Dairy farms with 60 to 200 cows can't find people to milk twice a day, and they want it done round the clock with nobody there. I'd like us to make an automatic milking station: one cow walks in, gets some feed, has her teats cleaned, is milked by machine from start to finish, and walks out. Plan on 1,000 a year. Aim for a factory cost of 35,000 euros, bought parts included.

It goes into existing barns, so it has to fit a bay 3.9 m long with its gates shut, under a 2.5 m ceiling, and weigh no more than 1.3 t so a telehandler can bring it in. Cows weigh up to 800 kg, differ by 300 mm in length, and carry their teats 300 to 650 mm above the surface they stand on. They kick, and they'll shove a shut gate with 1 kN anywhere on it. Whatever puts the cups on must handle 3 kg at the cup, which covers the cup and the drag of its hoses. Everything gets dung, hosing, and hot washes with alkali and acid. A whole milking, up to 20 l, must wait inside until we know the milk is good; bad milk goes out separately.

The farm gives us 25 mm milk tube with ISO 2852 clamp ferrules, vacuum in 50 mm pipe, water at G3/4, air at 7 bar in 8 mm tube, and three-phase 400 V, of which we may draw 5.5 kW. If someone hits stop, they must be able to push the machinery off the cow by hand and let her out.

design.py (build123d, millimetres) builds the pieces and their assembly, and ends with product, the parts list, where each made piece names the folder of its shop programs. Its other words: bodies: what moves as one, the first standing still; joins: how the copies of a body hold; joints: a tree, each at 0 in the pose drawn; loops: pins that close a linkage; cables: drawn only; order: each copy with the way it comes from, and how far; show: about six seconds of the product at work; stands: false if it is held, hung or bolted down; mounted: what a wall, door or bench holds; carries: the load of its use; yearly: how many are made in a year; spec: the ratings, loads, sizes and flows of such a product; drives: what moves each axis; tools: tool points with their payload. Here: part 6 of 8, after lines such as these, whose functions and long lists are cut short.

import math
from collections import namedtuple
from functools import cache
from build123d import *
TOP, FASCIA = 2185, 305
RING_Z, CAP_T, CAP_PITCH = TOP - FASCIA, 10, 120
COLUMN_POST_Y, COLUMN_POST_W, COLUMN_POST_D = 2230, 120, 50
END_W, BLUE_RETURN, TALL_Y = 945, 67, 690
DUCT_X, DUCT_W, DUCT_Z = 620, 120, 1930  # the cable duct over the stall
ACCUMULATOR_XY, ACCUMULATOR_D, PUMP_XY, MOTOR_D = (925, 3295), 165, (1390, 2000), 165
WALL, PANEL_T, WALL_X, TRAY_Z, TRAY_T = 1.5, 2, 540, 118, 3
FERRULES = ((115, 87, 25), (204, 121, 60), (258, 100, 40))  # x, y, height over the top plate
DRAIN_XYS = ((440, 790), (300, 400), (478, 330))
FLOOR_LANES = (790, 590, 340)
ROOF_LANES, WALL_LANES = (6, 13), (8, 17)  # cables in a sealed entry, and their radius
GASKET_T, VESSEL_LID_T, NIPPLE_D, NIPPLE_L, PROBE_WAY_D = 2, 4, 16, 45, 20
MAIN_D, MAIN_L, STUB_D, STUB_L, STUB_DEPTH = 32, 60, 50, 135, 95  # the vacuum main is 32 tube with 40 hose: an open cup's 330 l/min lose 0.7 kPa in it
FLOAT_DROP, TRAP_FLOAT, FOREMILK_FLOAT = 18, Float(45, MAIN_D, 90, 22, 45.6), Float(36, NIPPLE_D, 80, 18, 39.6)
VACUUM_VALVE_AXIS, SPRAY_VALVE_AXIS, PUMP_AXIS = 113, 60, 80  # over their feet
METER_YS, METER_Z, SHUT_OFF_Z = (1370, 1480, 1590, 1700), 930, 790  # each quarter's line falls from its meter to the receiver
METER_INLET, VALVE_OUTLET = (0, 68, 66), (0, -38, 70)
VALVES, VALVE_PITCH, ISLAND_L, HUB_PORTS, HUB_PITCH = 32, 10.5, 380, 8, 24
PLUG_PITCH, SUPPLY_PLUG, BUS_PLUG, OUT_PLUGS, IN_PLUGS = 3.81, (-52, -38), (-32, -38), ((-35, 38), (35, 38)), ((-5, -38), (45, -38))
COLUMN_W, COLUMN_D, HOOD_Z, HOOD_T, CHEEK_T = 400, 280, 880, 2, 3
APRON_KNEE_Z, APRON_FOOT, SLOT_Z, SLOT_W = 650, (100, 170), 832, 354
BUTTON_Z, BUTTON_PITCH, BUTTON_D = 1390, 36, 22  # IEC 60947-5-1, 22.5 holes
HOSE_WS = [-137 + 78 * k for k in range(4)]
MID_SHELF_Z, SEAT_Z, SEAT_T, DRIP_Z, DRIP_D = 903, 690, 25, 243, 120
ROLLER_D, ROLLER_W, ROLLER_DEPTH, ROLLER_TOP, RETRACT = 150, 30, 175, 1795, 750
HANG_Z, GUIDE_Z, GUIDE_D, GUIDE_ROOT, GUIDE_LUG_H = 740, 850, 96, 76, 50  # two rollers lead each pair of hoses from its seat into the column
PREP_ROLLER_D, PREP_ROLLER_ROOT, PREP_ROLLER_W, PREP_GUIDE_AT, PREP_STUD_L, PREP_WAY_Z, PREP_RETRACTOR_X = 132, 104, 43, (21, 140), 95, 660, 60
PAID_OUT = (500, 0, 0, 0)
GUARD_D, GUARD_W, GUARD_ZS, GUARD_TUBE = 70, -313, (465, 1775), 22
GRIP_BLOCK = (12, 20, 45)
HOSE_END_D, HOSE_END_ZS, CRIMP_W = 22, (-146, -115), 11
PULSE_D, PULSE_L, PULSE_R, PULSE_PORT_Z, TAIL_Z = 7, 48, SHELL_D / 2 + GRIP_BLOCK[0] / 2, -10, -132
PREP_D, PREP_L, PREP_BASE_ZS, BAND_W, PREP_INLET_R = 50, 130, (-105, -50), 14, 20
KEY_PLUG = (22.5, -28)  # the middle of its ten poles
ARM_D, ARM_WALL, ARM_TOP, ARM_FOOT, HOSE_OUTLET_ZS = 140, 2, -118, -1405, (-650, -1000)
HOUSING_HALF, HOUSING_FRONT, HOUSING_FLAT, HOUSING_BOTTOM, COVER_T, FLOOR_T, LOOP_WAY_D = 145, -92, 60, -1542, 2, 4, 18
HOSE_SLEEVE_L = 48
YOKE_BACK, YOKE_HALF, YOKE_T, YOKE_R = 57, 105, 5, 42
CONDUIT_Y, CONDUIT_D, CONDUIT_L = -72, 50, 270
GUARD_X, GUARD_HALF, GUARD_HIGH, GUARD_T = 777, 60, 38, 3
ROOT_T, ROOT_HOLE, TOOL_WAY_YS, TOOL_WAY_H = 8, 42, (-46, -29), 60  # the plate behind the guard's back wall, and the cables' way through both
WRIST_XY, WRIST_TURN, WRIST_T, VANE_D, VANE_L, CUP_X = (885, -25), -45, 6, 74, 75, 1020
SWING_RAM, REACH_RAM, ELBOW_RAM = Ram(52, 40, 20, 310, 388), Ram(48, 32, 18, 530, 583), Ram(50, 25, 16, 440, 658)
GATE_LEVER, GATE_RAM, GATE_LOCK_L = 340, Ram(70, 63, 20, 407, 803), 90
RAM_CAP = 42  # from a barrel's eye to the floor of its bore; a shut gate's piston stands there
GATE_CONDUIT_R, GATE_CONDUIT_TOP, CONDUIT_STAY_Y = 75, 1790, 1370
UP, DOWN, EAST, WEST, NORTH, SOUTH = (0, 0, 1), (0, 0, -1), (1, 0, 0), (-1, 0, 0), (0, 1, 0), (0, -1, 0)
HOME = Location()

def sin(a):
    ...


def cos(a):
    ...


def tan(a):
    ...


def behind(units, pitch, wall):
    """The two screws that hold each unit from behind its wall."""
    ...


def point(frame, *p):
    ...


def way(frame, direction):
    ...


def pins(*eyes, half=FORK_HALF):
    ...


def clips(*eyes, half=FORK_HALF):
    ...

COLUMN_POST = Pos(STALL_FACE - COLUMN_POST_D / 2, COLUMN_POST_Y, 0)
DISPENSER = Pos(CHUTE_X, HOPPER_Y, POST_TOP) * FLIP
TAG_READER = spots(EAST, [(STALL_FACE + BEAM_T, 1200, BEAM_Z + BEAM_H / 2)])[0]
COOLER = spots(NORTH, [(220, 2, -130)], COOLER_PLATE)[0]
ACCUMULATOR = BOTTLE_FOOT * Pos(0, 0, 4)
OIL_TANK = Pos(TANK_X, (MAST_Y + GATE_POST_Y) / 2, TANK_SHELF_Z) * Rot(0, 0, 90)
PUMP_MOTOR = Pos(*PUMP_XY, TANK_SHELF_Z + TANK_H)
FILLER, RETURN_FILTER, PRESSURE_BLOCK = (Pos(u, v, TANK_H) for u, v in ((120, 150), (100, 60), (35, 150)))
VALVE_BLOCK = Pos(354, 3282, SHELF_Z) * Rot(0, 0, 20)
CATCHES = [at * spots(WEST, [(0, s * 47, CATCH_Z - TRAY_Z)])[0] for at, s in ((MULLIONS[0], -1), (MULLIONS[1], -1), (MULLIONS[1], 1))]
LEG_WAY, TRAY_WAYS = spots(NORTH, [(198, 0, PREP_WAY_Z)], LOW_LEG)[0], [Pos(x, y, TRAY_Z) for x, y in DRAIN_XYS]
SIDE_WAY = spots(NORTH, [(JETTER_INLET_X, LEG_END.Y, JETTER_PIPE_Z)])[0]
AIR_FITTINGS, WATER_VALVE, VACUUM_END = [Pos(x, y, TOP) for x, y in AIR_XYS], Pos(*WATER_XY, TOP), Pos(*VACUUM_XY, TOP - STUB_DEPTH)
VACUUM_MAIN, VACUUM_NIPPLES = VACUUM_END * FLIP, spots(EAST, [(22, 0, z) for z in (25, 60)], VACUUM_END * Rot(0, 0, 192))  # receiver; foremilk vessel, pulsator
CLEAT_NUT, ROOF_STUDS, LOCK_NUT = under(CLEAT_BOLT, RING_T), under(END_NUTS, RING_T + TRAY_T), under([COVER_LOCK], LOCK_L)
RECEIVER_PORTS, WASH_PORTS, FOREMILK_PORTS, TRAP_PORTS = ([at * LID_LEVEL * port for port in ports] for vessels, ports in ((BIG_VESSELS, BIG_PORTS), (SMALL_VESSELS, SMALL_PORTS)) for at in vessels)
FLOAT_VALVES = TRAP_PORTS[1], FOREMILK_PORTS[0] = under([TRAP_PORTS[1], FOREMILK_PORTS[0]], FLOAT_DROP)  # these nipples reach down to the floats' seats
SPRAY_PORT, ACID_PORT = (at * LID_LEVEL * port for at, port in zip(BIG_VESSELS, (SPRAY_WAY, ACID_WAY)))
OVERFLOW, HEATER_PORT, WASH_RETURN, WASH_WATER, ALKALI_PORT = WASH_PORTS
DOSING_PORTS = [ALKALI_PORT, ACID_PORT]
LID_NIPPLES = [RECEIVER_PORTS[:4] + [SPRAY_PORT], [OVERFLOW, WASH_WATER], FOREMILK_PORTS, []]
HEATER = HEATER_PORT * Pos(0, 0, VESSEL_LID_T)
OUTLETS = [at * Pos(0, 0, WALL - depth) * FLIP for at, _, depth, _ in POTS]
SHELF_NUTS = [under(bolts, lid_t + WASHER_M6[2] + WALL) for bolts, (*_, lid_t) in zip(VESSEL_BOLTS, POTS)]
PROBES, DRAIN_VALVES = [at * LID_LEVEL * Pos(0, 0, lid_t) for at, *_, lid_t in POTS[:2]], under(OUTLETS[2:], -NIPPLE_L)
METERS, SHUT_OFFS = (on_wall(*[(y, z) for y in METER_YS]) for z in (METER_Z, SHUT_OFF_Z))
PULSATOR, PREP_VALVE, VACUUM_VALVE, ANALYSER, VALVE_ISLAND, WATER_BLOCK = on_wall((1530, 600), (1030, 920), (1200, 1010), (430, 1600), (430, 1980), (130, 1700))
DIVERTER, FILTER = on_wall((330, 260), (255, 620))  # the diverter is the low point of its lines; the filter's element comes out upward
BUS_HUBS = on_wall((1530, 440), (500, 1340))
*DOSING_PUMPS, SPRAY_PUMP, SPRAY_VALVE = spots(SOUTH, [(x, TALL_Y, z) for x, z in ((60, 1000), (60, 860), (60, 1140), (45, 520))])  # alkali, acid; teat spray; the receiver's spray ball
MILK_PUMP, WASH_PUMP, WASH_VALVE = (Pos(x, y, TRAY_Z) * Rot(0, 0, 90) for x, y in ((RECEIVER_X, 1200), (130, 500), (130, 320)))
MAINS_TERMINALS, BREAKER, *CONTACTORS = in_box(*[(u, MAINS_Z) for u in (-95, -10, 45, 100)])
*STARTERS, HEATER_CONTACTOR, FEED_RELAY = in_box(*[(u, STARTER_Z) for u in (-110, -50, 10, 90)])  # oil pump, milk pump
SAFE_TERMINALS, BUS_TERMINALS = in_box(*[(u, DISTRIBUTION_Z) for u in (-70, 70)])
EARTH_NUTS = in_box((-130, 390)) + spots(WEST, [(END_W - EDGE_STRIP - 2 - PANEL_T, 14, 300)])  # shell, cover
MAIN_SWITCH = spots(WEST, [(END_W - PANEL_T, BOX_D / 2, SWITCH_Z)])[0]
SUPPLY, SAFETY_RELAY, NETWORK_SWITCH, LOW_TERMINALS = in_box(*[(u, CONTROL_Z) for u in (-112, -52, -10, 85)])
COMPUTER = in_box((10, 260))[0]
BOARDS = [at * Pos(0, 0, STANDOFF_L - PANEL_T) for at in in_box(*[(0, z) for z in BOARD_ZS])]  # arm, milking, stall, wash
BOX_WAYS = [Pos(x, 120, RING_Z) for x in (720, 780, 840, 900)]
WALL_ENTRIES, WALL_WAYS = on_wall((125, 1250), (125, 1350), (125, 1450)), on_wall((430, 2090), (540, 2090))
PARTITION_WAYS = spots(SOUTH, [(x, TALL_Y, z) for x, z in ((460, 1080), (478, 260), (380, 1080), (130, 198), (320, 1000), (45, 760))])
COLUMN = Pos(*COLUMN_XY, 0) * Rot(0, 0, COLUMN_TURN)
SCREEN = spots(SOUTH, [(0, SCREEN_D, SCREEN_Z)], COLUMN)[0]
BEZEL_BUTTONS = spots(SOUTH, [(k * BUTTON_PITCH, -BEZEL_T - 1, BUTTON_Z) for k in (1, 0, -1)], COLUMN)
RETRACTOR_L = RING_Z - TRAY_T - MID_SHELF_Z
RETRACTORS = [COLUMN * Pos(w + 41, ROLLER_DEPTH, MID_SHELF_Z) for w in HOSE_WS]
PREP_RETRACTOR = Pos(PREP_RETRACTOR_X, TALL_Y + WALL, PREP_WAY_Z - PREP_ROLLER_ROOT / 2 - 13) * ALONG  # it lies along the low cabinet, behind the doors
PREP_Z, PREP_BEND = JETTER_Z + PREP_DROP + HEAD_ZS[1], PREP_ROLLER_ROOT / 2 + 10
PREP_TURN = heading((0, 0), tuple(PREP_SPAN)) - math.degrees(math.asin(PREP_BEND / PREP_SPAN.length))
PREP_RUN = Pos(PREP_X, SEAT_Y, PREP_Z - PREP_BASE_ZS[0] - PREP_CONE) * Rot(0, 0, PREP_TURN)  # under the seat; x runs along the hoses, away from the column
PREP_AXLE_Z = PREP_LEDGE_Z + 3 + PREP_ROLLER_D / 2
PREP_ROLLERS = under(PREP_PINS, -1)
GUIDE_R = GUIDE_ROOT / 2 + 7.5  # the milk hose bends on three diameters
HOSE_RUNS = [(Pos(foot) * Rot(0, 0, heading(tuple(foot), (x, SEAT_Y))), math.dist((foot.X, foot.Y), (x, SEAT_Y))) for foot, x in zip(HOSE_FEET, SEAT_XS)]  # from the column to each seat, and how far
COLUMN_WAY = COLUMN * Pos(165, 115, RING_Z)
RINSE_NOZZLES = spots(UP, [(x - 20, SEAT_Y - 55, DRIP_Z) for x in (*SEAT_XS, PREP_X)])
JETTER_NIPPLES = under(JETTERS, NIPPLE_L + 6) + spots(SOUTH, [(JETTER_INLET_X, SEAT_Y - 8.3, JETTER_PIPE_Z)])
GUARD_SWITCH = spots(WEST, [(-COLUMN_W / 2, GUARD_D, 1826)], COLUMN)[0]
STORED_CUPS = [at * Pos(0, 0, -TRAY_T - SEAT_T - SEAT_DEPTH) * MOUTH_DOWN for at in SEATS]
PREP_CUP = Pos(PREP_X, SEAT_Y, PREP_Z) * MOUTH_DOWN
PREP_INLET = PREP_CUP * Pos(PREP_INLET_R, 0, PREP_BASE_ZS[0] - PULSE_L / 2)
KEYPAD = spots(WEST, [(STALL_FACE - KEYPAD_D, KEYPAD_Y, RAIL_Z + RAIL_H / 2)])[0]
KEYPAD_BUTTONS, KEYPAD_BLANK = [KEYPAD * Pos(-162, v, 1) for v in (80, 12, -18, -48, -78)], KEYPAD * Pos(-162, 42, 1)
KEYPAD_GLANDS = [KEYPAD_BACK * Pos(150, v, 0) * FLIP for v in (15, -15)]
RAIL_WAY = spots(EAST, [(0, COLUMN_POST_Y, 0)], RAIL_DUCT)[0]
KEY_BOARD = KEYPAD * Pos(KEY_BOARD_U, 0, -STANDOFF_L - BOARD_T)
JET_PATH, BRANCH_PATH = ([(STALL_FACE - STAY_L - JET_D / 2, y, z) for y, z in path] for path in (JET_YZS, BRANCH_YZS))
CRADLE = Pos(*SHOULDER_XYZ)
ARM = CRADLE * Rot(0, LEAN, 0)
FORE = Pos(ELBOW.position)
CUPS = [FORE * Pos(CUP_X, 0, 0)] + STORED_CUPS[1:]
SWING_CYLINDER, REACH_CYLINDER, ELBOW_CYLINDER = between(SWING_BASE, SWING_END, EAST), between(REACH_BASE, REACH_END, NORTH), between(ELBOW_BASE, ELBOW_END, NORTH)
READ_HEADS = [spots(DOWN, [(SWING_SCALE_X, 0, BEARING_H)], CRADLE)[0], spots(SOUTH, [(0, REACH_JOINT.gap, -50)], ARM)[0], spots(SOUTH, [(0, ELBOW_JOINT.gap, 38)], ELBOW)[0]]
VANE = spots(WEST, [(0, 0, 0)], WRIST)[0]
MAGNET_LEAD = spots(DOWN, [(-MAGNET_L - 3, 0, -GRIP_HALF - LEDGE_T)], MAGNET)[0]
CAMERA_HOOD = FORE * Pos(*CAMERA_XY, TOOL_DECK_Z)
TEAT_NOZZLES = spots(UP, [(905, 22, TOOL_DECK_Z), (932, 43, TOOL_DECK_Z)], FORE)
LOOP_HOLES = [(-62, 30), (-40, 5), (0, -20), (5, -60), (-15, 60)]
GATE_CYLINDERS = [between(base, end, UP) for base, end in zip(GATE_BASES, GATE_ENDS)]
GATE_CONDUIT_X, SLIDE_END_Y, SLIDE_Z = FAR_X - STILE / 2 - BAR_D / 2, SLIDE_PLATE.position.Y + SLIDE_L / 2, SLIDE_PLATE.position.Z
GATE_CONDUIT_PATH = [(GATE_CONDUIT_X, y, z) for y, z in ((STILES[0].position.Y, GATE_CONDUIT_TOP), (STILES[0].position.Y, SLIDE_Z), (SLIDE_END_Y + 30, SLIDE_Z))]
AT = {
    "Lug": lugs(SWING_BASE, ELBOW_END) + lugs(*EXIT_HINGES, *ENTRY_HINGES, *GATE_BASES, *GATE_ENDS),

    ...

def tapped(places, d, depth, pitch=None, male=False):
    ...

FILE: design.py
def back(pitch, d=6, depth=12):
    return tapped(behind([HOME], pitch, 0), d, depth)


def copies(*items):
    """Names of copies. An item is a copy, a piece (all its copies), or (piece, places) for those that stand there."""
    names = []
    for item in items:
        if isinstance(item, tuple):
            piece, places = item
            names += [f"{piece}-{min(range(len(AT[piece])), key=lambda k: (AT[piece][k].position - at.position).length) + 1}" for at in places]
        elif item.rpartition("-")[2].isdigit():
            names.append(item)
        else:
            names += [f"{item}-{k + 1}" for k in range(len(AT.get(item, [HOME])))]
    return names


def joined(kind, piece, *others):
    """Each copy of piece to each copy of the others."""
    return [[a, b, kind] for a in copies(piece) for b in copies(*others)]


def paired(kind, first, second):
    """Copy to copy, in their order; the longer list is shared out evenly."""
    first, second = copies(first), copies(second)
    return [[a, second[k * len(second) // len(first)], kind] for k, a in enumerate(first)]


def put(what, *moves):
    """A step of assembly. moves lead from the place outward, each (direction, distance)."""
    names = [what] if isinstance(what, str) and what[0] == "@" else copies(*what) if isinstance(what, list) else copies(what)
    if len(moves) > 1:
        return {"put": names, "path": [Vector(d) * far for d, far in moves]}
    return {"put": names, **({"from": moves[0][0], "travel": moves[0][1]} if moves else {})}


def fit(piece, places, travel=40, axis=UP, then=()):
    """Steps that bring screws, nuts or pins in along their own axis, one step for each direction; then is the rest of the way out."""
    steps = {}
    for at in places:
        steps.setdefault(tuple(round(v, 5) for v in way(at, axis)), []).append(at)
    return [put((piece, some), (direction, travel), *then) for direction, some in steps.items()]


def pinned(*eyes, then=()):
    return [*fit("Clevis pin", pins(*eyes), 50, then=then), *fit("Clip", clips(*eyes), 30, WEST)]


def pin_copies(*eyes):
    return copies(("Clevis pin", pins(*eyes)), ("Clip", clips(*eyes)))


def group(name, *steps):
    return {"group": name, "steps": list(steps)}


def hinge(name, on, moves, at, axis, span=None, **more):
    return {"name": name, "type": "hinge", "on": on, "moves": moves, "at": at, "axis": axis, **({"range": span} if span else {}), **more}


def slide(name, on, moves, at, axis, span, **more):
    return {**hinge(name, on, moves, at, axis, span, **more), "type": "slide"}


def ram(name, on, places, size):
    """The two joints of a cylinder: its barrel swings on the pin, its rod slides from cap to gland."""
    base, end = places
    out = (end.position - base.position).length - size.rod_l
    return [hinge(f"{name} barrel", on, f"{name} barrel", base.position, way(base, NORTH)),
            slide(f"{name} rod", f"{name} barrel", f"{name} rod", base.position, way(base, UP), [RAM_CAP - out, size.barrel_l - 45 - out])]


def ram_loop(name, body, places):
    return {"between": [f"{name} rod", body], "at": places[1].position, "axis": way(places[1], NORTH)}


FEEDER = "auger feed dispenser with gear motor 24 V 40 W"

LID_HINGE = "counterbalanced torque hinge, spring 12 N m, friction 25 N m, weld-on leaf, stop at 60 degrees"
DOORS = ("blue door", "right door", "left door")
DOOR_LEAVES = ("Blue door-1", "Low door-1", "Low door-2")
THIN_THREADS = [("Fascia cleat", CLEAT_NUT), ("Lock bar", LOCK_NUT), ("Mullion-1", CATCHES[:1]), ("Mullion-2", CATCHES[1:]),
                ("Milk shelf", SHELF_NUTS[0] + SHELF_NUTS[2] + SHELF_NUTS[3]), ("Wash shelf", SHELF_NUTS[1])]
VESSELS, GASKETS, VESSEL_LIDS = copies("Receiver", "Wash vessel", "Trap"), copies("Receiver gasket", "Wash gasket", "Trap gasket"), copies("Receiver lid", "Wash lid", "Foremilk lid", "Trap lid")
VESSEL_OUTLETS = copies(("Wide nipple", OUTLETS[:2]), ("Nipple", OUTLETS[2:]))
LID_TUBES = [copies(("Nipple", ports), *more) for ports, more in zip(LID_NIPPLES, (
    [("Main nipple", RECEIVER_PORTS[4:])], [("Wide nipple", [WASH_RETURN]), ("Pulse tube", DOSING_PORTS)], [], [("Main nipple", TRAP_PORTS)]))]
LID_UNITS = [[put("Spray ball", (DOWN, 30))], [put("Wash heater", (UP, 300)), put("Heater nut", (DOWN, 260))],
             [put("Inlet bend", (DOWN, 30)), put(["Foremilk cage", "Foremilk ball"], (DOWN, 30))], [put(["Float cage", "Float ball"], (DOWN, 30))]]
FLOAT_UNIT, SMALL_FLOAT_UNIT = (f"push-on float shut-off valve for a tube of {size.tube}, ball {size.ball}" for size in (TRAP_FLOAT, FOREMILK_FLOAT))

RETRACTOR = "double-acting rodless air cylinder, bore 20, stroke 750, with end cushions and reed switches"
BUTTON_THREAD = tapped([HOME], BUTTON_D, 18, 1, True)


def cup(k):
    return copies(f"Cup shell-{k}", f"Cup block-{k}", f"Pulse tube-{k}", f"Cup base-{k}", f"Liner-{k}", f"Milk nipple-{k}", f"Hose end-{k}", f"Crimp ring-{k}", f"Cup foot-{k}")


PILLOW = "stainless pillow block bearing UCP209, sealed"
SWING_DRIVE = "hydraulic cylinder 40/20 x 220, 70 bar, spherical eyes, with a load-holding valve on each port"
REACH_DRIVE = "hydraulic cylinder 32/18 x 440, 70 bar, spherical eyes, with a load-holding valve on each port"
ELBOW_DRIVE = "hydraulic cylinder 25/16 x 350, 70 bar, spherical eyes, with a load-holding valve on each port"
VANE_DRIVE = "pneumatic vane rotary actuator 180 degrees, 10 N m at 6 bar, with end switches"


def joint_steps(name):
    """The bearings and their distance tube go into the hub, the sensor's ring onto it."""
    return [put([f"{name} outer ring-1", f"{name} inner ring-1"], (SOUTH, 40)), put(f"@{name} tube", (NORTH, 260)),
            put([f"{name} outer ring-2", f"{name} inner ring-2"], (NORTH, 40)), put(f"{name} scale", (NORTH, 20))]


def bench_steps(name):
    """The distance tube gets its centring rings, the pin its flange."""
    return [group(f"{name} tube", put(f"{name} tube"), put(f"{name} centring ring-1", (SOUTH, 30)), put(f"{name} centring ring-2", (NORTH, 30))),
            group(f"{name} pin", put(f"{name} pin"), put(f"{name} flange", (NORTH, 20)))]


def pin_steps(name, places):
    return [put(f"@{name} pin", (NORTH, 300)), *fit("Cap screw M5x12", places["screws"]), put(f"{name} spacer", (SOUTH, 50)), put(f"{name} washer", (SOUTH, 20)), *fit("Bolt M10x20", places["bolt"])]


def on_pin(name, places):
    return copies(*[f"{name} {piece}" for piece in ("inner ring", "tube", "centring ring", "spacer", "pin", "flange", "washer")], ("Cap screw M5x12", places["screws"]), ("Bolt M10x20", places["bolt"]))


ELBOW_BEARING = "stainless sealed ball bearing 6205-2RS"
GATE_DRIVE = "air cylinder 63/20 x 320, 7 bar, spherical eyes, with reed switches and an air-applied rod lock of 3.2 kN"
MANGER_DRIVE = "rodless air cylinder, bore 40, stroke 350, on a heavy twin-rail ball guide for 800 N m, with spring-set, air-released brake and position sensor"

# Each ends at its port; plugs, lugs, hose sockets, clamps and cable ties are not drawn
# The 20, 30 and 40 hoses of the milk and vacuum lines are smooth-bore suction hose with an embedded wire spiral, for full vacuum at 90 C
POWER, SIGNAL, AIR, OIL, MILK, HOSE = "black rubber", "#8d9094 plastic", "#2f55c4 plastic", "#1c1c1e rubber", "#3d44a8 rubber", "#b9bcc4 plastic"


def cable(d, finish, *marks):
    """A cable along points; a body's name among them carries the points after it. Corners are rounded, and points in a list lie on one sweeping curve."""
    body, points = "frame", []
    for mark in marks:
        if isinstance(mark, str):
            body = mark
        else:
            points += [(body, Vector(p), isinstance(mark, list)) for p in (mark if isinstance(mark, list) else [mark])]
    runs = [b[1] - a[1] for a, b in zip(points, points[1:])]
    through = [[points[0][0], points[0][1], runs[0].normalized()]]
    for (body, p, sweeps), u, v in zip(points[1:], runs, runs[1:]):
        back = min(4 * d * tan(u.get_angle(v) / 2), 0.49 * u.length, 0.49 * v.length)
        u, v = u.normalized(), v.normalized()
        through += [[body, p, (u + v).normalized()]] if sweeps or back < 1 else [[body, p - u * back, u], [body, p + v * back, v]]
    return {"d": d, "finish": finish, "through": through + [[points[-1][0], points[-1][1], runs[-1].normalized()]]}


def on(frame, *points):
    return [point(frame, *p) for p in points]


def port(frame, p, direction, clear=50):
    """The last two points of a way: before a port, and on it."""
    return on(frame, Vector(p) + Vector(direction) * clear, p)


def terminal(unit, high, u=0, lane=0):
    """From a rail unit's upper or lower terminals into one of the lanes behind the cabinet's cover."""
    beyond_it = high / 2 + math.copysign(40, high)
    return on(unit, (u, high / 2, 25), (u, beyond_it, 25), (u, beyond_it, 135 + 9 * lane))


def plug(board, at, pole=0, lane=0):
    return on(board, (at[0] + PLUG_PITCH * pole, at[1], 10), (at[0] + PLUG_PITCH * pole, at[1], 128 + 9 * lane))


def socket(u, lane=0):
    """From the computer's upper face."""
    return terminal(COMPUTER, 160, u, lane)


def jumper(d, finish, start, end):
    return cable(d, finish, *start, *end[::-1])


def duct(k, start=330, end=1900):
    """Lane k of the cable duct."""
    return [(DUCT_X - 44 + 11 * (k % 9), y, DUCT_Z + 10 + 12 * (k // 9)) for y in (start, end)]


def riser(k, top=2020):
    """Lane k through the cabinet's roof."""
    return on(BOX_WAYS[k // 6] * Rot(0, 0, 60 * k), (13, 0, -200), (13, 0, top - RING_Z))


def trunk(k):
    return [*riser(k), (duct(k)[0][0], 200, 2020), *duct(k)]


def to_milk_room(k, y=0):
    """Lane k through its sealed entry into the tall cabinet, clear of the room over the milk filter, and on through the partition as far as y."""
    entry, turn = divmod(k, WALL_LANES[0])
    (du, dv), (dx, dz) = ((r * cos(45 * turn), r * sin(45 * turn)) for r in (WALL_LANES[1], 21 - 9 * entry))
    way_in = on(WALL_ENTRIES[entry], (du, dv, -60), (du, dv, 60)) + [(380 + du, 215, 1250 + 40 * entry + dv)]
    return way_in + (on(PARTITION_WAYS[0], (dx, dz, 60), (dx, dz, TALL_Y - y)) if y else [])


def air_line(k):
    """From valve k of the island into the duct."""
    du, dv = (19 * cos(45 * k), 19 * sin(45 * k)) if k < 16 else (8 * cos(120 * k), 8 * sin(120 * k))
    return [*port(VALVE_ISLAND, (VALVE_PITCH * (k - (VALVES - 1) / 2), 35, 48), NORTH, 75 + dv)[::-1], *on(WALL_WAYS[k < 8], (du, dv, 15), (du, dv, -30)), *duct(22 + k, 600)]


def air_drop(k, z):
    """From valve k of the island down the tall cabinet's wall, as far as z."""
    x, below = 500 - 8 * (k - 19), 60 + 7 * (k - 19)
    start = port(VALVE_ISLAND, (VALVE_PITCH * (k - (VALVES - 1) / 2), -35, 48), SOUTH, below)[::-1]
    return [*start, (x, 207, start[1].Z), (x, 207, z)]


def hub_port(hub, k):
    return port(BUS_HUBS[hub], (HUB_PITCH * (k - 3.5), 0, 36), UP, 65)


def into_column(k):
    """From the duct's end down through the column's roof: nine lanes in a ring, and four inside it."""
    r, turn = (13, 40 * k) if k < 9 else (4.3, 90 * k)
    return [(480, 1990, 1960), *on(COLUMN_WAY * Rot(0, 0, turn), (r, 0, 80), (r, 0, -30))]


def to_keypad(k):
    """From the duct's end down inside the column's post, along the side rail under its cover, and through a gland."""
    gland, x, lane = on(KEYPAD_GLANDS[k], (0, 0, 34), (0, 0, -20)), COLUMN_POST.position.X, 4 - 8 * k
    return [(x + 60, 2050, 1945 + lane), (x, COLUMN_POST_Y, 1945 + lane), (x + lane, COLUMN_POST_Y, 1800), *on(RAIL_WAY, (0, lane, lane - 27), (0, lane, 28)), (gland[0].X, 2400, gland[0].Z), *gland]


def to_manger(k):
    """Over the cow in a loop that lets the gate swing, and down its conduit."""
    (x, y, top), du, dv = GATE_CONDUIT_PATH[0], 6.5 * cos(90 * k), 6.5 * sin(90 * k)
    corner = [(x + du, y - GATE_CONDUIT_R + (GATE_CONDUIT_R + dv) * cos(a), SLIDE_Z + GATE_CONDUIT_R - (GATE_CONDUIT_R + dv) * sin(a)) for a in (0, 30, 60, 90)]
    return [[(1310 + du, 1895 + dv, 1862), (1335 + du, 1820, 1852 + dv)], "exit gate", [(x - 25 + du, y + 25 + dv, top + 65)], (x + du, y + dv, top), (x + du, y + dv, SLIDE_Z + 200), corner, *[(x + du, at, SLIDE_Z - dv) for at in (y - GATE_CONDUIT_R - 30, SLIDE_END_Y)]]


def over_shoulder(k):
    """Hose k loops over the shoulder and goes down inside the upper arm."""
    y, r, x = 12 * k - 36, 128 - 26 * (k % 3), -40 + 14 * (k % 3)
    loop = on(CRADLE, (150, y + 60, 135), (70, y + 20, 100 + 0.9 * r), (0, y, 125 + r))
    return [loop, "upper arm", on(ARM, (-30 - 0.6 * r, y, 80 + 0.5 * r), (-66 - 0.15 * r, y, -20), (x, y * 0.8, -135)), point(ARM, x, y * 0.8, -300)]


def to_shoulder(k):
    """From the duct's end onto the carrier."""
    return [(450, 2250, 1990), (380, 2500, 2125), (330, 2690 + 12 * k, 2125)]


def from_valve(u, k):
    """From the valve block's front."""
    return port(VALVE_BLOCK, (u, -50, 25 + 30 * k), SOUTH, 110)[::-1]


def under_elbow(k, *loop):
    """Out of the elbow housing's floor, round a hanging loop and into the conduit."""
    (x, y), hole, lane = LOOP_HOLES[k], YOKE_BACK + (30, 62, 62, 94, 30)[k], CONDUIT_Y + (-6, -6, 6, 0, 6)[k]
    z = (14, 4, -6, -14, 0)[k] * 0.9
    return [point(ARM, x * 0.7, y * 0.5, -1430), on(ARM, *[(x, y, HOUSING_BOTTOM + dz) for dz in (20, -20, -HOSE_SLEEVE_L)[:3 - k // 4]]), on(FORE, *loop[:2]), "forearm", on(FORE, *loop[2:]),
            *on(FORE, (hole, lane, -60), (hole, lane, z), (YOKE_BACK + CONDUIT_L + 20, lane, z), (700, -55, 1.6 * z), (GUARD_X - 20, -38, 1.6 * z), (GUARD_X + ROOT_T + 18, -38, 1.6 * z))]


def ram_port(places, size, k):
    return port(places[0], (0, size.outside / 2 + 8, (50, size.barrel_l - 35)[k]), NORTH, 70)


def round_guides(k, d, lane):
    """Over the roller at the seat, and under the one in the column."""
    (frame, run), r, rise = HOSE_RUNS[k], (GUIDE_ROOT + d) / 2, GUIDE_Z - HANG_Z
    span = run - 2 * GUIDE_R
    wrap = math.degrees(math.atan2(span, rise) + math.asin(2 * r / math.hypot(span, rise)))
    turns = (0, wrap / 2, wrap)
    return on(frame, *[(run - GUIDE_R + r * cos(a), lane, HANG_Z + r * sin(a)) for a in turns], *[(GUIDE_R - r * cos(a), lane, GUIDE_Z - r * sin(a)) for a in turns[::-1]])


def cup_hoses(k):
    """Milk and pulse hose of a cup: round the guides, over the retractor's roller, out of the column's slot and into the low cabinet."""
    hoses, cup_at, top = [], CUPS[k], ROLLER_TOP - PAID_OUT[k]
    for d, du, end, finish in ((15, 0, (0, 0, HOSE_END_ZS[0]), MILK), (9, -7, (-PULSE_R, 0, -GRIP_BLOCK[2] / 2 - PULSE_L), MILK)):
        lane, r = HOSE_WS[k] + (4.5 if d > 9 else -7.5), ROLLER_D / 2 - 15 + d / 2
        tip, seat = point(cup_at, *end), point(STORED_CUPS[k], *end)
        start = [(seat.X, seat.Y, HANG_Z if d > 9 else SEAT_Z), round_guides(k, d, 0 if d > 9 else 12.5)[d > 9:]]
        if k:
            hoses.append(cable(d, finish, start[0], f"cup {k + 1}", tip))
        else:
            start = ["gripper", tip, [tip + Vector(0, 0, -40), tip + Vector(-15, 0, -100)], "frame", [(700, 2590 - 2 * du, 215), (380, 2510 - 3 * du, 330), (seat.X, seat.Y, 570), (seat.X, seat.Y, 640)], *start]
        window_at = Vector(-40 + 32 * k, 1668 + 24 * k, 790 - 2.5 * du)
        if d > 9:
            finish_at = [(280, METER_YS[k], METER_Z + METER_INLET[1]), *port(METERS[k], METER_INLET, UP)]
        else:
            finish_at = [(200, 1620 - 60 * k, 690), *port(PULSATOR, (60 * k - 90, -27, 40), UP, 90)]
        hoses.append(cable(d, finish, *start, point(COLUMN, lane, ROLLER_DEPTH + r, 930), f"carriage {k + 1}",
                           on(COLUMN, (lane, ROLLER_DEPTH + r, top - 50), *[(lane, ROLLER_DEPTH + r * cos(a), top + r * sin(a)) for a in (0, 45, 90, 135, 180)], (lane, ROLLER_DEPTH - r, top - 50)), "frame",
                           *on(COLUMN, (lane, ROLLER_DEPTH - r, SLOT_Z + 15), (lane, -8, SLOT_Z + 15)),
                           on(COLUMN, (lane + 22, -42 - du, 822 - du)) + [(70 + 4 * k, 1868 + 8 * k, 778 + 12 * k - 2 * du)], window_at + Vector(-30, 40, 0), window_at + Vector(45, -60, 0), *finish_at))
    return hoses

def prep_hose(d, lane, aside):
    """Over the roller at the preparation cup's seat, round the one in the column, through the fairlead and round the fifth retractor's. aside and lane are its places across the rollers."""
    r, guide, centre = (PREP_ROLLER_ROOT + d) / 2, PREP_ROLLERS[1] * Pos(0, 0, lane), point(PREP_ROLLERS[0], 0, 0, lane)
    (w, depth), z = PREP_GUIDE_AT, guide.position.Z
    over = on(PREP_RUN, *[(r * cos(a) - PREP_BEND, aside, PREP_AXLE_Z + r * sin(a)) for a in (0, 35, 70, 105)], (-PREP_BEND - 60, aside, PREP_AXLE_Z + r - 13))
    return [over, on(COLUMN, *[(w - r * cos(a), depth - r * sin(a), z) for a in (-20, 5, 30)], (20, -15, z + 2), (85, -60, z + 46), (150, -100, z + 76)), *on(LEG_WAY, (lane - 21, 0, 40), (lane - 21, 0, -20)), "carriage 5",
            [centre + Vector(0, 50, r), *[centre + Vector(0, -r * sin(a), r * cos(a)) for a in (0, 45, 90, 135, 180)], centre + Vector(0, 50, -r)], "frame", (centre.X, 1675 - lane, centre.Z - r)]


def to_magazine(du):
    """From the tall cabinet along the low one's floor, and out under the drip tray."""
    return [*through_partition(3, du)[::-1], (130 + du, 1420, 198), *on(SIDE_WAY, (-du, 0, -150), (-du, 0, 50))]


def to_floor(k, du, dv):
    """Down through the tray, past the middle outrigger's end, and out to the drain or to a can."""
    (x, y), lane = DRAIN_XYS[k], FLOOR_LANES[k] + 2 * du
    return [(x + du, y + dv, TRAY_Z + 80), (x + du, y + dv, 30 + dv), (150, lane, 30 + dv), (45, lane + (TALL_Y - FLOOR_LANES[k]) / 2, 30 + dv)]


def water_outlet(k):
    """From valve k of the water block, clear of the wall's cables."""
    return [*port(WATER_BLOCK, (34 * k - 51, -20, 20), SOUTH, 70)[::-1], (350, 181 - 34 * k, 1540)]


def nipple(at, clear=70, length=NIPPLE_L):
    return port(at, (0, 0, length), UP, clear)


def through_partition(k, du=0, dv=0):
    """From the low cabinet into the tall one."""
    return on(PARTITION_WAYS[k], (du, dv, -50), (du, dv, 50))


ARM_BOARD, MILKING_BOARD, STALL_BOARD, WASH_BOARD = BOARDS
FERRULE_ENDS = [Pos(x, y, TOP + high - 80) for x, y, high in FERRULES]
CONDUIT_LOOP = [(-76, 45, -113), (-5, 20, -130), (55, -30, -110)]
EARTH = "#7fae2c plastic"
CABLES = [
    # 400 V
    cable(11, POWER, *riser(18, 2120)[::-1], *port(MAIN_SWITCH, (0, 35, 30), NORTH, 120)),
    cable(9, POWER, *port(MAIN_SWITCH, (0, -35, 30), SOUTH, 800)[::-1], *terminal(MAINS_TERMINALS, -60, -30)[::-1]),
    jumper(9, POWER, terminal(MAINS_TERMINALS, 60, -36), terminal(BREAKER, 90)),
    jumper(9, POWER, terminal(BREAKER, -90), terminal(CONTACTORS[0], -78, -8)),
    jumper(9, POWER, terminal(CONTACTORS[0], 78, -8, 1), terminal(CONTACTORS[1], 78, -8, 1)),
    jumper(9, POWER, terminal(CONTACTORS[1], -78, -8, 2), terminal(HEATER_CONTACTOR, -78, 8, 2)),
    jumper(9, POWER, terminal(HEATER_CONTACTOR, -78, -8), terminal(STARTERS[1], -110, 8)),
    jumper(9, POWER, terminal(STARTERS[1], -110, -8), terminal(STARTERS[0], -110)),
    cable(9, POWER, *terminal(STARTERS[0], 110, -8, 2), (720, 45, 1550), *trunk(8), (760, 2000, 1960), *port(PUMP_MOTOR, (-MOTOR_D / 2 - 35, 0, 205), WEST, 150)),
    cable(9, POWER, *terminal(STARTERS[1], 110, -8, 4), (580, 27, 860), (580, 27, 1180), *to_milk_room(0, 1340), (440, 1340, 420), *port(MILK_PUMP, (120, 0, 155), UP, 90)),
    cable(9, POWER, *terminal(HEATER_CONTACTOR, 78, -8, 5), (590, 18, 860), (590, 18, 1180), *to_milk_room(1), *port(HEATER, (0, 0, 70), UP, 200)),
    jumper(8, POWER, terminal(MAINS_TERMINALS, 60, 0, 2), terminal(SUPPLY, -125, lane=2)),
    cable(5, EARTH, *terminal(MAINS_TERMINALS, -60, 36)[:2], *port(EARTH_NUTS[0], (0, 0, 8), UP, 25)),
    cable(5, EARTH, *port(EARTH_NUTS[0], (0, -5, 3), SOUTH, 60)[::-1], [(615, 100, 290), (740, 70, 190), (850, 30, 230)], *port(EARTH_NUTS[1], (0, 0, 8), UP, 30)),
    # 24 V, CAN and Ethernet in the cabinet
    jumper(8, POWER, terminal(SUPPLY, 125), terminal(LOW_TERMINALS, 60, -36)),
    jumper(6, SIGNAL, terminal(LOW_TERMINALS, -60, -30), terminal(SAFETY_RELAY, -100, -6)),
    jumper(6, SIGNAL, terminal(LOW_TERMINALS, -60, -15, 1), terminal(NETWORK_SWITCH, -100, 8, 1)),
    jumper(6, SIGNAL, terminal(LOW_TERMINALS, -60, 30, 3), socket(100, 3)),
    jumper(8, POWER, terminal(LOW_TERMINALS, 60, 30), terminal(BUS_TERMINALS, -60, 36)),
    jumper(6, SIGNAL, socket(-20, 4), terminal(NETWORK_SWITCH, -100, -8, 4)),
    jumper(6, SIGNAL, socket(60, 5), terminal(BUS_TERMINALS, -60, 0, 5)),
    jumper(6, SIGNAL, terminal(BUS_TERMINALS, -60, -36), terminal(SAFE_TERMINALS, -60, 36)),
    # What the stop cuts
    *[jumper(5, SIGNAL, terminal(SAFETY_RELAY, -100, 6 * k, 3), terminal(at, 78, 3, 3)) for k, at in enumerate(CONTACTORS)],
    jumper(8, POWER, terminal(LOW_TERMINALS, -60, 10, 4), terminal(CONTACTORS[0], -78, 16, 4)),
    jumper(8, POWER, terminal(CONTACTORS[0], 78, 16), terminal(CONTACTORS[1], 78, 16)),
    jumper(8, POWER, terminal(CONTACTORS[1], -78, 16, 5), terminal(SAFE_TERMINALS, -60, -36, 5)),
    *[jumper(7, SIGNAL, terminal(SAFE_TERMINALS, 60, 12 * k - 18, k), plug(board, SUPPLY_PLUG, 0, k)) for k, board in enumerate(BOARDS)],
    cable(5, POWER, *terminal(SAFE_TERMINALS, 60, -36, 4), *to_milk_room(16)[:2], (450, 215, 1500), (450, 215, 1900), *port(VALVE_ISLAND, (ISLAND_L / 2, -20, 15), EAST, 25)),
    jumper(7, POWER, terminal(SAFE_TERMINALS, -60, 0, 1), terminal(FEED_RELAY, -100, -5, 1)),
    *[jumper(5, SIGNAL, plug(STALL_BOARD, OUT_PLUGS[1], 2 * k - 3, 4), terminal(at, high, u, 4)) for k, (at, high, u) in enumerate(((STARTERS[0], 110, 14), (STARTERS[1], 110, 14), (FEED_RELAY, 100, 6)))],
    jumper(5, SIGNAL, plug(WASH_BOARD, OUT_PLUGS[0], 3, 3), terminal(HEATER_CONTACTOR, 78, 14, 3)),
    # Stop circuit and the operator's controls
    cable(6, "yellow plastic", *terminal(SAFETY_RELAY, 100, -5, 1), (682, 54, 1600), *trunk(0), *into_column(0), point(COLUMN, 150, 70, 1700), *port(BEZEL_BUTTONS[0], (0, 4, -34), DOWN, 45)),
    cable(6, "yellow plastic", *port(BEZEL_BUTTONS[0], (0, -4, -34), DOWN, 30)[::-1], point(COLUMN, -150, 60, 1500), *port(GUARD_SWITCH, (0, 0, 0), DOWN, 45)),
    cable(6, "yellow plastic", *terminal(SAFETY_RELAY, 100, 5, 2), (692, 45, 1600), *trunk(7), *to_keypad(0), *on(KEYPAD, (120, 78, -28), (-152, 78, -28))),
    cable(3, "#d8261c plastic", point(GUARD_SWITCH, -14, -26, 105), point(COLUMN, -COLUMN_W / 2 - 105, GUARD_D + 14, GUARD_ZS[0] + 20)),  # the stop rope, behind the guard loop
    cable(7, SIGNAL, *terminal(NETWORK_SWITCH, 100, -8), (724, 63, 1600), *trunk(1), *into_column(1), point(COLUMN, 165, 80, 1700), *port(SCREEN, (100, 85, 0), DOWN, 35)),
    *[cable(5, SIGNAL, *start, *into_column(2 + k), point(COLUMN, 130, 80, 1700), *port(BEZEL_BUTTONS[1 + k], (0, 0, -34), DOWN, 55))
      for k, start in enumerate(([*terminal(SAFETY_RELAY, 100, 0, 3), (687, 36, 1600), *trunk(3)], plug(STALL_BOARD, IN_PLUGS[0], -2) + trunk(9)))],  # reset, start
    cable(6, SIGNAL, *terminal(BUS_TERMINALS, 60, 18, 1), (830, 54, 1600), *trunk(17), *to_keypad(1), *on(KEY_BOARD, (100, KEY_PLUG[1], -16), (KEY_PLUG[0] + 20, KEY_PLUG[1], -20), (KEY_PLUG[0] - 7.5, KEY_PLUG[1], -4))),
    *[cable(3, SIGNAL, *on(KEY_BOARD, (KEY_PLUG[0] + 3.75 + 2.5 * k, KEY_PLUG[1], -2), (KEY_PLUG[0], KEY_PLUG[1] + 12, -14), (-40, KEY_PLUG[1] + 12, -18)), *port(at, (10, 0, -28), EAST, 35)) for k, at in enumerate(KEYPAD_BUTTONS[1:])],
    # Stall
    cable(7, POWER, *terminal(FEED_RELAY, 100, -5, 2), (870, 45, 900), (870, 45, 1600), *riser(20, 1930), (860, 330, 1930), *port(DISPENSER, (0, 180, 70), NORTH, 120)),
    cable(6, SIGNAL, *terminal(BUS_TERMINALS, 60, 36), (850, 63, 1600), *riser(19, 1920), (780, 330, 1920), (700, 600, 1700), (670, 880, 1665), *port(TAG_READER, (-160, 0, 15), WEST, 80)),
    *[cable(d, finish, *start, (700 + 10 * k, 1950, 1945), (700 + 10 * k, 1960 + 300 * gate, 1835), f"{name} gate barrel", *end)
      for gate, name in enumerate(("exit", "entry")) for k, (d, finish, start, end) in enumerate((
          (8, AIR, air_line(2 * gate), ram_port(GATE_CYLINDERS[gate], GATE_RAM, 0)), (8, AIR, air_line(2 * gate + 1), ram_port(GATE_CYLINDERS[gate], GATE_RAM, 1)),
          (5, SIGNAL, plug(STALL_BOARD, IN_PLUGS[1], 4 * gate - 2) + trunk(15 + gate), port(GATE_CYLINDERS[gate][0], (0, GATE_RAM.outside / 2, 200), NORTH, 78)),
          (6, AIR, air_line(13 + gate), port(GATE_CYLINDERS[gate][0], (0, GATE_RAM.outside / 2, GATE_RAM.barrel_l + GATE_LOCK_L / 2), NORTH, 78))))],
    *[cable(d, finish, *start, (800, 1935 + 9 * k, 1945), (1250, 1935 + 9 * k, 1945), *to_manger(k))
      for k, (d, finish, start) in enumerate(((8, AIR, air_line(4)), (5, SIGNAL, plug(STALL_BOARD, IN_PLUGS[0], 2) + trunk(14)), (8, AIR, air_line(5)), (6, AIR, air_line(12))))],
    # Air under a retractor's piston lifts the roller; air over it drives the roller down, so that the cup's whole weight takes it onto its jetter
    *[cable(8, AIR, *air_line(6 + k), *into_column(4 + k), point(COLUMN, 165, 61 + 9 * k, 1815), point(COLUMN, HOSE_WS[k] + 41, 61 + 9 * k, 1815), point(at, 0, -50, RETRACTOR_L - 130), *port(at, (0, -20, 30), SOUTH, 30))
      for k, at in enumerate(RETRACTORS)],
    *[cable(6, AIR, *air_line(15 + k), *into_column(9 + k), point(COLUMN, 165, 61 + 9 * k, 1835), point(COLUMN, HOSE_WS[k] + 41, 61 + 9 * k, 1835), *port(at, (0, -20, RETRACTOR_L - 30), SOUTH, 30)) for k, at in enumerate(RETRACTORS)],
    cable(6, SIGNAL, *plug(MILKING_BOARD, IN_PLUGS[1], 0, 3), *trunk(12), *into_column(8), *port(RETRACTORS[3], (14, -10, RETRACTOR_L - 90), EAST, 20)),
    *[jumper(4, SIGNAL, port(a, (10, -20, RETRACTOR_L - 150), SOUTH, 75)[::-1], port(b, (10, -20, RETRACTOR_L - 170), SOUTH, 75)[::-1]) for a, b in zip(RETRACTORS, RETRACTORS[1:])],
    # Arm: valves, sensors and hydraulics
    cable(8, POWER, *plug(ARM_BOARD, OUT_PLUGS[0], 0, 2), (700, 40, 1600), *trunk(6), (760, 2300, 2000), (760, 2950, 2140), *port(VALVE_BLOCK, (54, -72, 104), SOUTH, 90)),
    cable(5, POWER, *plug(ARM_BOARD, OUT_PLUGS[1], 3, 2), (790, 40, 1600), *trunk(11), (900, 2200, 2000), *port(COOLER, (0, 0, 36), UP, 90)),
    cable(5, SIGNAL, *plug(ARM_BOARD, IN_PLUGS[1], 2, 1), (800, 50, 1600), *trunk(5), (900, 2150, 1980), *port(OIL_TANK * FILLER, (0, 0, 60), UP, 70)),
    cable(5, SIGNAL, *plug(ARM_BOARD, IN_PLUGS[0], -2, 2), (741, 42, 1600), *trunk(21), (740, 2300, 2000), (740, 2950, 2130), *port(VALVE_BLOCK, (85, -35, 60), EAST, 60)),
    cable(5, SIGNAL, *plug(ARM_BOARD, BUS_PLUG, 0, 1), (726, 50, 1600), *trunk(2), (450, 2250, 1990), (230, 2450, 2020), *port(READ_HEADS[0], (0, 10, 5), NORTH, 110)),
    cable(5, HOSE, *port(READ_HEADS[0], (0, -10, 5), SOUTH, 110)[::-1], (300, 2830, 2125), *over_shoulder(8)[:2], on(ARM, (-70, 62, 60), (-70, 62, -30)), *port(READ_HEADS[1], (-17, 0, 5), WEST, 30)),
    cable(5, HOSE, "upper arm", *port(READ_HEADS[1], (0, -10, 5), SOUTH, 25)[::-1], *on(ARM, (0, 35, -105), (20, 25, -300), (20, 25, -1440)), *port(READ_HEADS[2], (-17, 0, 5), WEST, 40)),
    cable(16, OIL, *port(OIL_TANK * PRESSURE_BLOCK, (0, 0, 60), UP, 110)[::-1], (1190, 2400, 2000), (1050, 2950, 2030), (700, 3130, 2060), *port(VALVE_BLOCK, (85, 0, 30), EAST, 90)),
    cable(16, OIL, *port(ACCUMULATOR, (0, 0, 0), DOWN, 75)[::-1], (800, 3290, 1810), [(792, 3290, 2060), (765, 3290, 2140), (700, 3290, 2205), (575, 3290, 2236), (470, 3310, 2228)], point(VALVE_BLOCK, 76, 20, 122)),
    cable(16, OIL, point(VALVE_BLOCK, 76, -20, 122), [(460, 3275, 2212), (545, 3255, 2181), (620, 3240, 2108), (680, 3180, 2030)], (1150, 3000, 2060), *port(COOLER, (-135, -50, 20), WEST, 80)),
    cable(16, OIL, *port(COOLER, (135, -50, 20), EAST, 60)[::-1], *port(OIL_TANK * RETURN_FILTER, (0, 0, 110), UP, 50)),
    *[cable(12, OIL, *from_valve(54, k), [(520, 3080, 2060 - 20 * k)], "swing barrel", *ram_port(SWING_CYLINDER, SWING_RAM, k)) for k in (0, 1)],
    *[cable(12, OIL, *from_valve(0, k), loop, "reach barrel", *ram_port(REACH_CYLINDER, REACH_RAM, k))
      for k, loop in enumerate(([(560, 3050, 2090), (610, 2920, 2000)], [(440, 3050, 1950), (410, 3010, 1690), (325, 2880, 1600)]))],
    *[cable(10, OIL, *from_valve(-54, k), [(300, 2900, 2140)], *over_shoulder(6 - 3 * k), *on(ARM, (0, 10, z + 60), (0, 35, z), (0, 115, z)), "elbow barrel", *ram_port(ELBOW_CYLINDER, ELBOW_RAM, k))
      for k, z in enumerate(HOSE_OUTLET_ZS)],
    # Arm: air for the tilt, teat spray and magnet
    *[cable(10, OIL, *air_line(10 + k), *to_shoulder(k), *over_shoulder(k), *under_elbow(k, *loop), *port(VANE, (37 * cos(a), 37 * sin(a), 40), (cos(a), sin(a), 0), 18))
      for k, a, loop in ((0, 25, [(-162, 30, -197), (-91, 25, -333), (-15, 0, -373), (65, -40, -324), (85, -70, -180)]), (1, 5, [(-145, 0, -192), (-78, -10, -318), (3, -30, -363), (89, -55, -277), (118, -72, -140)]))],
    cable(10, OIL, *port(SPRAY_PUMP, (45, -10, 50), EAST, 35)[::-1], (140, 640, 1950), (400, 640, 2090), *on(WALL_WAYS[1], (0, 0, 70), (0, 0, -30)), *duct(41, 600), *to_shoulder(2), *over_shoulder(2),
          *under_elbow(2, (-111, -30, -171), (-77, -40, -291), (8, -45, -353), (74, -55, -276), (120, -66, -130)), *on(FORE, (800, 30, -10), (850, 50, 10), (895, 42, 0)), point(TEAT_NOZZLES[0], 0, 0, -16)),
    cable(4, OIL, "forearm", point(TEAT_NOZZLES[0], 0, 0, -16), point(TEAT_NOZZLES[0], 6, 6, -36), point(TEAT_NOZZLES[1], -4, 0, -36), point(TEAT_NOZZLES[1], 0, 0, -16)),
    cable(10, OIL, *plug(ARM_BOARD, OUT_PLUGS[1], 1, 3), (780, 32, 1600), *trunk(4), *to_shoulder(4), *over_shoulder(4), *under_elbow(3, (-74, -65, -172), (-54, -65, -273), (-21, -65, -304), (25, -68, -232), (130, -72, -110)),
          on(FORE, (815, -36, -55), (850, -40, -115), (915, -15, -120)), "gripper", *port(MAGNET_LEAD, (0, 0, 8), UP, 40)),
    # The end switches' cable and the camera's share the corrugated conduit
    cable(4, OIL, *plug(ARM_BOARD, IN_PLUGS[1], -2, 3), (785, 32, 1600), *trunk(13), *to_shoulder(7), *over_shoulder(7), *under_elbow(4, *CONDUIT_LOOP), *port(VANE, (24, 0, VANE_L - 8), EAST, 14)),
    cable(7, OIL, *terminal(NETWORK_SWITCH, 100, 8, 1), (740, 54, 1600), *trunk(10), *to_shoulder(5), *over_shoulder(5), *under_elbow(4, *CONDUIT_LOOP), *port(CAMERA_HOOD, (-18, 0, 0), DOWN, 35)),
    cable(28, OIL, "upper arm", *under_elbow(4)[1], on(FORE, *CONDUIT_LOOP[:2]), "forearm", on(FORE, CONDUIT_LOOP[2]), point(FORE, YOKE_BACK + 30, CONDUIT_Y + 6, -CONDUIT_D / 2 - 8)),
    # Milking and washing: signals
    *[cable(5, SIGNAL, *plug(MILKING_BOARD, OUT_PLUGS[0], 2 * k - 3), *to_milk_room(8 + k, y + 55), (440, y + 55, 830), *port(at, (0, 10, 75), UP, 25)) for k, (at, y) in enumerate(zip(SHUT_OFFS, METER_YS))],
    cable(7, SIGNAL, *plug(MILKING_BOARD, OUT_PLUGS[1]), *to_milk_room(12, 1340), (450, 1340, 640), *port(PULSATOR, (130, 15, 20), EAST, 45)),
    cable(5, SIGNAL, *plug(MILKING_BOARD, IN_PLUGS[0], -2, 2), *to_milk_room(13, 800), (470, 885, 815), *port(PROBES[0], (0, 0, 45), UP, 120)),
    cable(7, SIGNAL, *terminal(BUS_TERMINALS, 60, -36, 2), *to_milk_room(2, 1330), (430, 1330, 480), *port(BUS_HUBS[0], (110, 0, 14), EAST, 60)),
    *[cable(5, SIGNAL, *port(at, (-30, -61, 28), SOUTH, 30)[::-1], (430, y + 45, 815), (430, y + 45, 520), *hub_port(0, 6 - 2 * k)) for k, (at, y) in enumerate(zip(METERS, METER_YS))],
    *[cable(5, SIGNAL, *port(at, (-18, -48, 20), SOUTH, 45)[::-1], (440, y + 18, 670), (440, y + 18, 520), *hub_port(0, 7 - 2 * k)) for k, (at, y) in enumerate(zip(SHUT_OFFS, METER_YS))],
    cable(7, SIGNAL, *terminal(BUS_TERMINALS, 60, -18, 3), *to_milk_room(3), (450, 330, 1300), *port(BUS_HUBS[1], (110, 0, 14), EAST, 45)),
    cable(6, SIGNAL, *hub_port(1, 6)[::-1], *port(ANALYSER, (40, -200, 160), SOUTH, 40)),
    cable(6, SIGNAL, *hub_port(1, 7)[::-1], (425, 235, 1370), (425, 225, 1900), *port(VALVE_ISLAND, (ISLAND_L / 2, 0, 15), EAST, 40)),
    cable(5, SIGNAL, *hub_port(1, 0)[::-1], *through_partition(0, -3, -5)[::-1], (472, 1070, 1070), (472, 1070, 830), *port(PREP_VALVE, (-18, -48, 20), SOUTH, 35)),
    cable(5, SIGNAL, *hub_port(1, 1)[::-1], *through_partition(0, 3, -5)[::-1], (480, 1110, 1075), *port(VACUUM_VALVE, (15, 30, 45), NORTH, 35)),
    cable(5, SIGNAL, *hub_port(1, 3)[::-1], (432, 296, 1230), (432, 296, 480), *port(DIVERTER, (34, 30, 75), NORTH, 60)),
    cable(5, SIGNAL, *hub_port(1, 2)[::-1], (125, 545, 1270), (115, 545, 620), *port(SPRAY_VALVE, (29, 0, SPRAY_VALVE_AXIS + 65), EAST, 40)),
    cable(5, SIGNAL, *plug(WASH_BOARD, OUT_PLUGS[0], -3, 2), *to_milk_room(14, 980), *port(PREP_VALVE, (0, 10, 75), UP, 25)),
    *[cable(5, SIGNAL, *plug(board, OUT_PLUGS[0], pole, 1), *to_milk_room(lane), (150, 600 + 12 * k, 1230), *port(at, (45, 25, 20), EAST, 25 + 12 * k))
      for k, (at, board, pole, lane) in enumerate(((SPRAY_PUMP, STALL_BOARD, 1, 18), (DOSING_PUMPS[0], WASH_BOARD, 1, 17), (DOSING_PUMPS[1], WASH_BOARD, -1, 15)))],
    cable(5, SIGNAL, *plug(WASH_BOARD, IN_PLUGS[0], -2, 2), *to_milk_room(19), *port(PROBES[1], (0, 0, 45), UP, 250)),
    cable(7, SIGNAL, *plug(WASH_BOARD, OUT_PLUGS[1], 0, 2), *to_milk_room(20)[:2], (420, 130, 1600), *port(WATER_BLOCK, (0, 0, 80), UP, 35)),
    cable(5, SIGNAL, *plug(WASH_BOARD, IN_PLUGS[1], -2, 3), *to_milk_room(4, 760), (420, 760, 1045), (250, 760, 1045), (80, 800, 1000), *port(PREP_RETRACTOR, (8, -20, 200), SOUTH, 60)),
    # Milk: cup - meter - shut-off valve - receiver - pump - diverter - filter - tank line, or to the waste line
    *[hose for k in range(4) for hose in cup_hoses(k)],
    *[cable(20, MILK, point(meter, 0, -73, 28), point(valve, 0, 50, 28)) for meter, valve in zip(METERS, SHUT_OFFS)],
    *[cable(20, MILK, *port(valve, VALVE_OUTLET, UP, 112 + 22 * k)[::-1], (356 - 22 * k, 1090, 751), (*by, 750), *nipple(at, 61))
      for k, (valve, at, by) in enumerate(zip(SHUT_OFFS, RECEIVER_PORTS, ((385, 1015), (330, 1040), (270, 1015), (190, 940))))],
    cable(30, HOSE, *nipple(OUTLETS[0], 2)[::-1], on(MILK_PUMP, (-283, 0, 109)), *port(MILK_PUMP, (-180, 0, 90), WEST, 30)),
    cable(30, HOSE, *port(MILK_PUMP, (-118, 55, 195), UP, 95)[::-1], (478, 1090, 408), (478, 930, 260), *through_partition(1), point(DIVERTER, -155, 0, 60)),
    cable(30, HOSE, point(DIVERTER, 75, 65, 60), point(FILTER, 0, -265, 60)),
    cable(30, HOSE, *port(FILTER, (0, 265, 60), NORTH, 100)[::-1], (130, 110, 1050), *port(FERRULE_ENDS[0], (0, 0, 0), DOWN, 150)),
    cable(30, HOSE, *port(DIVERTER, (0, 65, 60), NORTH, 110)[::-1], (260, 330, 470), (190, 200, 900), *port(FERRULE_ENDS[1], (0, 0, 0), DOWN, 150)),
    cable(6, HOSE, *port(DIVERTER, (120, 0, 35), EAST, 30)[::-1], (520, 180, 1150), (528, 245, 1250), *port(ANALYSER, (150, -200, 10), SOUTH, 60)),
    *[cable(6, AIR, *air_drop(20 + k, 420 - 20 * k), (388, 207, 420 - 20 * k), *port(DIVERTER, (75 * k - 75, 29, 150), NORTH, 131 - 20 * k)) for k in range(3)],
    # After a wash, air purges the milk line, and it drains from its two low points: the diverter's bleed and the pump's valve
    cable(6, AIR, *air_drop(25, 350), (440, 560, 350), *through_partition(1, -16, 14)[::-1], (440, 1000, 300), *port(MILK_PUMP, (-118, 43, 185), SOUTH, 60)),
    cable(6, AIR, *air_drop(26, 340), (430, 560, 340), *through_partition(1, -16, -14)[::-1], (440, 950, 200), *port(MILK_PUMP, (-165, -16, 28), SOUTH, 60)),
    cable(20, POWER, point(DIVERTER, 0, -60, 60), *to_floor(2, 0, 0)[1:]),
    cable(14, POWER, *port(MILK_PUMP, (-203, 0, 20), WEST, 60)[::-1], (440, 870, 185), (440, 807, 185), *to_floor(0, 0, 17)[1:]),
    # Vacuum: stub - valve - float - trap - receiver; stub - pulsator; stub - valve - float - foremilk vessel - preparation cup. Each valve vents its vessel as it shuts, and the duckbill drains it
    cable(40, HOSE, *nipple(RECEIVER_PORTS[4], 240, MAIN_L)[::-1], *nipple(TRAP_PORTS[0], 240, MAIN_L)),
    cable(40, HOSE, point(FLOAT_VALVES[0], 0, 0, MAIN_L), point(VACUUM_VALVE, 0, -70, VACUUM_VALVE_AXIS)),
    cable(40, HOSE, *port(VACUUM_VALVE, (70, 0, VACUUM_VALVE_AXIS), EAST, 70)[::-1], *on(PARTITION_WAYS[4], (0, 0, -110), (0, 0, 60)), (318, 500, 1050), (205, 300, 1330), (215, 215, 1650), (330, 165, 1800), *nipple(VACUUM_MAIN, 130, MAIN_L)),
    cable(6, AIR, *air_drop(30, 1150), (390, 330, 1070), (400, 560, 1060), *through_partition(2, 12 * cos(240), 12 * sin(240))[::-1], (345, 1130, 1070), *port(VACUUM_VALVE, (0, 38, 190), NORTH, 35)),
    cable(20, HOSE, *nipple(FOREMILK_PORTS[0], 212)[::-1], (330, 1030, 882), *port(PREP_VALVE, VALVE_OUTLET, UP)),
    *[cable(20, HOSE, *start, *through_partition(2, 12 * cos(120 * k), 12 * sin(120 * k)), (420 - 24 * k, 560, 1085 + 5 * k), (385 - 24 * k, 330, 1110),
            *[(304 - 24 * k, 200, z) for z in (1230, 1600)], (322 - 24 * k, 60, 1900), *nipple(at, 108 + 24 * k))
      for k, (at, start) in enumerate(zip(VACUUM_NIPPLES, (port(PREP_VALVE, (0, 50, 28), NORTH, 70)[::-1], port(PULSATOR, (130, -15, 20), EAST, 90)[::-1] + [(400, 1310, 600), (400, 1310, 1092)])))],
    # The preparation cup's two hoses pay out 1500, and their retractor draws the cup back into its seat
    cable(20, MILK, point(PREP_RUN, 0, 0, PREP_AXLE_Z), "prep cup", point(PREP_CUP, 0, 0, -129)),
    cable(20, MILK, *prep_hose(20, 16, 0), (150, 1640, 533), (170, 1400, 750), *nipple(FOREMILK_PORTS[1], 62)),
    cable(9, MILK, point(PREP_INLET, 0, 0, -30), "prep cup", PREP_INLET.position),
    cable(9, MILK, point(PREP_INLET, 0, 0, -30), *prep_hose(9, 34, -PREP_INLET_R * cos(PREP_TURN)), (100, 1600, 400), (105, 1400, 198), *through_partition(3, -20), (110, 610, 420), (110, 270, 700), (250, 160, 1250), *water_outlet(1)[::-1]),
    cable(6, AIR, *air_drop(19, 700), (390, 207, 700), (130, 620, 330), *through_partition(3, 0, 20)[::-1], (68, 760, 400), *port(PREP_RETRACTOR, (8, 20, 30), NORTH, 60)),
    cable(8, AIR, *air_drop(27, 680), (380, 207, 680), (350, 300, 540), (300, 400, 420), (215, 600, 178), *through_partition(3, 0, -20)[::-1], (85, 900, 178), (85, 1600, 400), *port(PREP_RETRACTOR, (8, 20, RETRACTOR_L - 30), NORTH, 60)),
    cable(6, AIR, *air_drop(24, 0)[:2], (518, 245, 1830), *port(WATER_BLOCK, (-68, 0, 20), WEST, 45)),  # air for the swirl, and to dry the teat
    *[cable(20, POWER, *port(at, (0, 0, 30), UP, 70)[::-1], (at.position.X + 40 * k - 20, 1050, 300), (at.position.X + 25 * k - 20, 860, 250), *to_floor(0, 22 * k - 11, -7)) for k, at in enumerate(DRAIN_VALVES)],
    # Water: inlet - water block - wash vessel, preparation cup, camera jet or the nozzles that rinse the cups' outsides
    cable(24, HOSE, point(WATER_VALVE, 0, 0, -25), point(WATER_VALVE, 0, 0, -100), (440, 165, 1980), (518, 150, 1870), *port(WATER_BLOCK, (0, 20, 20), NORTH, 80)),
    cable(20, HOSE, *water_outlet(0), (230, 260, 1350), (230, 400, 1150), *nipple(WASH_WATER, 120)),
    cable(14, POWER, *water_outlet(2), (340, 110, 1300), (375, 150, 1150), (345, 225, 700), (330, 290, 420), *to_floor(1, 8, -12)[:1], (308, 388, 68), (150, 400, 68), (140, 1620, 68), (480, 1750, 40), (480, 2310, 30), Vector(JET_PATH[0]) - Vector(0, 90, 0), JET_PATH[0]),
    cable(6, HOSE, *water_outlet(3), (320, 80, 1300), (150, 270, 700), (150, 610, 420), *to_magazine(20), (372, 2200, 225), *port(RINSE_NOZZLES[3], (0, 0, -16), DOWN, 45)),
    *[cable(6, HOSE, *port(a, (0, 0, -16), DOWN, 30)[::-1], *port(b, (0, 0, -16), DOWN, 30)) for a, b in zip(RINSE_NOZZLES, RINSE_NOZZLES[1:])],
    # Wash: heated vessel - valve - pump - the five jetters and cups, and the receiver's spray ball - the whole milk line - back by the wash line. What the preparation cup draws
    # leaves by the foremilk vessel's drain. The overflow is also the vessel's vent
    cable(30, HOSE, *nipple(OUTLETS[1], 100)[::-1], (190, 330, 420), (130, 150, 400), *port(WASH_VALVE, (-55, 0, PUMP_AXIS), WEST, 115)),
    cable(30, HOSE, point(WASH_VALVE, 55, 0, PUMP_AXIS), point(WASH_PUMP, -85, 0, PUMP_AXIS)),
    cable(6, AIR, *air_drop(28, 520), (250, 260, 480), *port(WASH_VALVE, (0, -32, 170), SOUTH, 50)),
    cable(20, HOSE, *port(WASH_PUMP, (40, 0, PUMP_AXIS + 75), UP, 45)[::-1], *port(SPRAY_VALVE, (0, -65, SPRAY_VALVE_AXIS), SOUTH, 55)),
    cable(20, HOSE, *port(SPRAY_VALVE, (0, 65, SPRAY_VALVE_AXIS), NORTH, 175)[::-1], point(PARTITION_WAYS[5], 0, 0, -70), (130, 830, 810), *nipple(SPRAY_PORT, 122)),
    cable(6, AIR, *air_drop(29, 600), (230, 270, 580), (45, 400, 520), *port(SPRAY_VALVE, (0, 0, SPRAY_VALVE_AXIS + 95), UP, 40)),
    cable(9, HOSE, *port(SPRAY_VALVE, (-48, 0, SPRAY_VALVE_AXIS), WEST, 22)[::-1], (0, 560, 400), (70, 425, 350), *to_floor(1, -16, 13)),
    cable(20, HOSE, point(WASH_PUMP, 85, 0, PUMP_AXIS), *to_magazine(0), *nipple(JETTER_NIPPLES[-1])),
    cable(6, AIR, *air_drop(23, 560), (250, 280, 520), *port(WASH_PUMP, (0, 0, 135), UP, 80)),
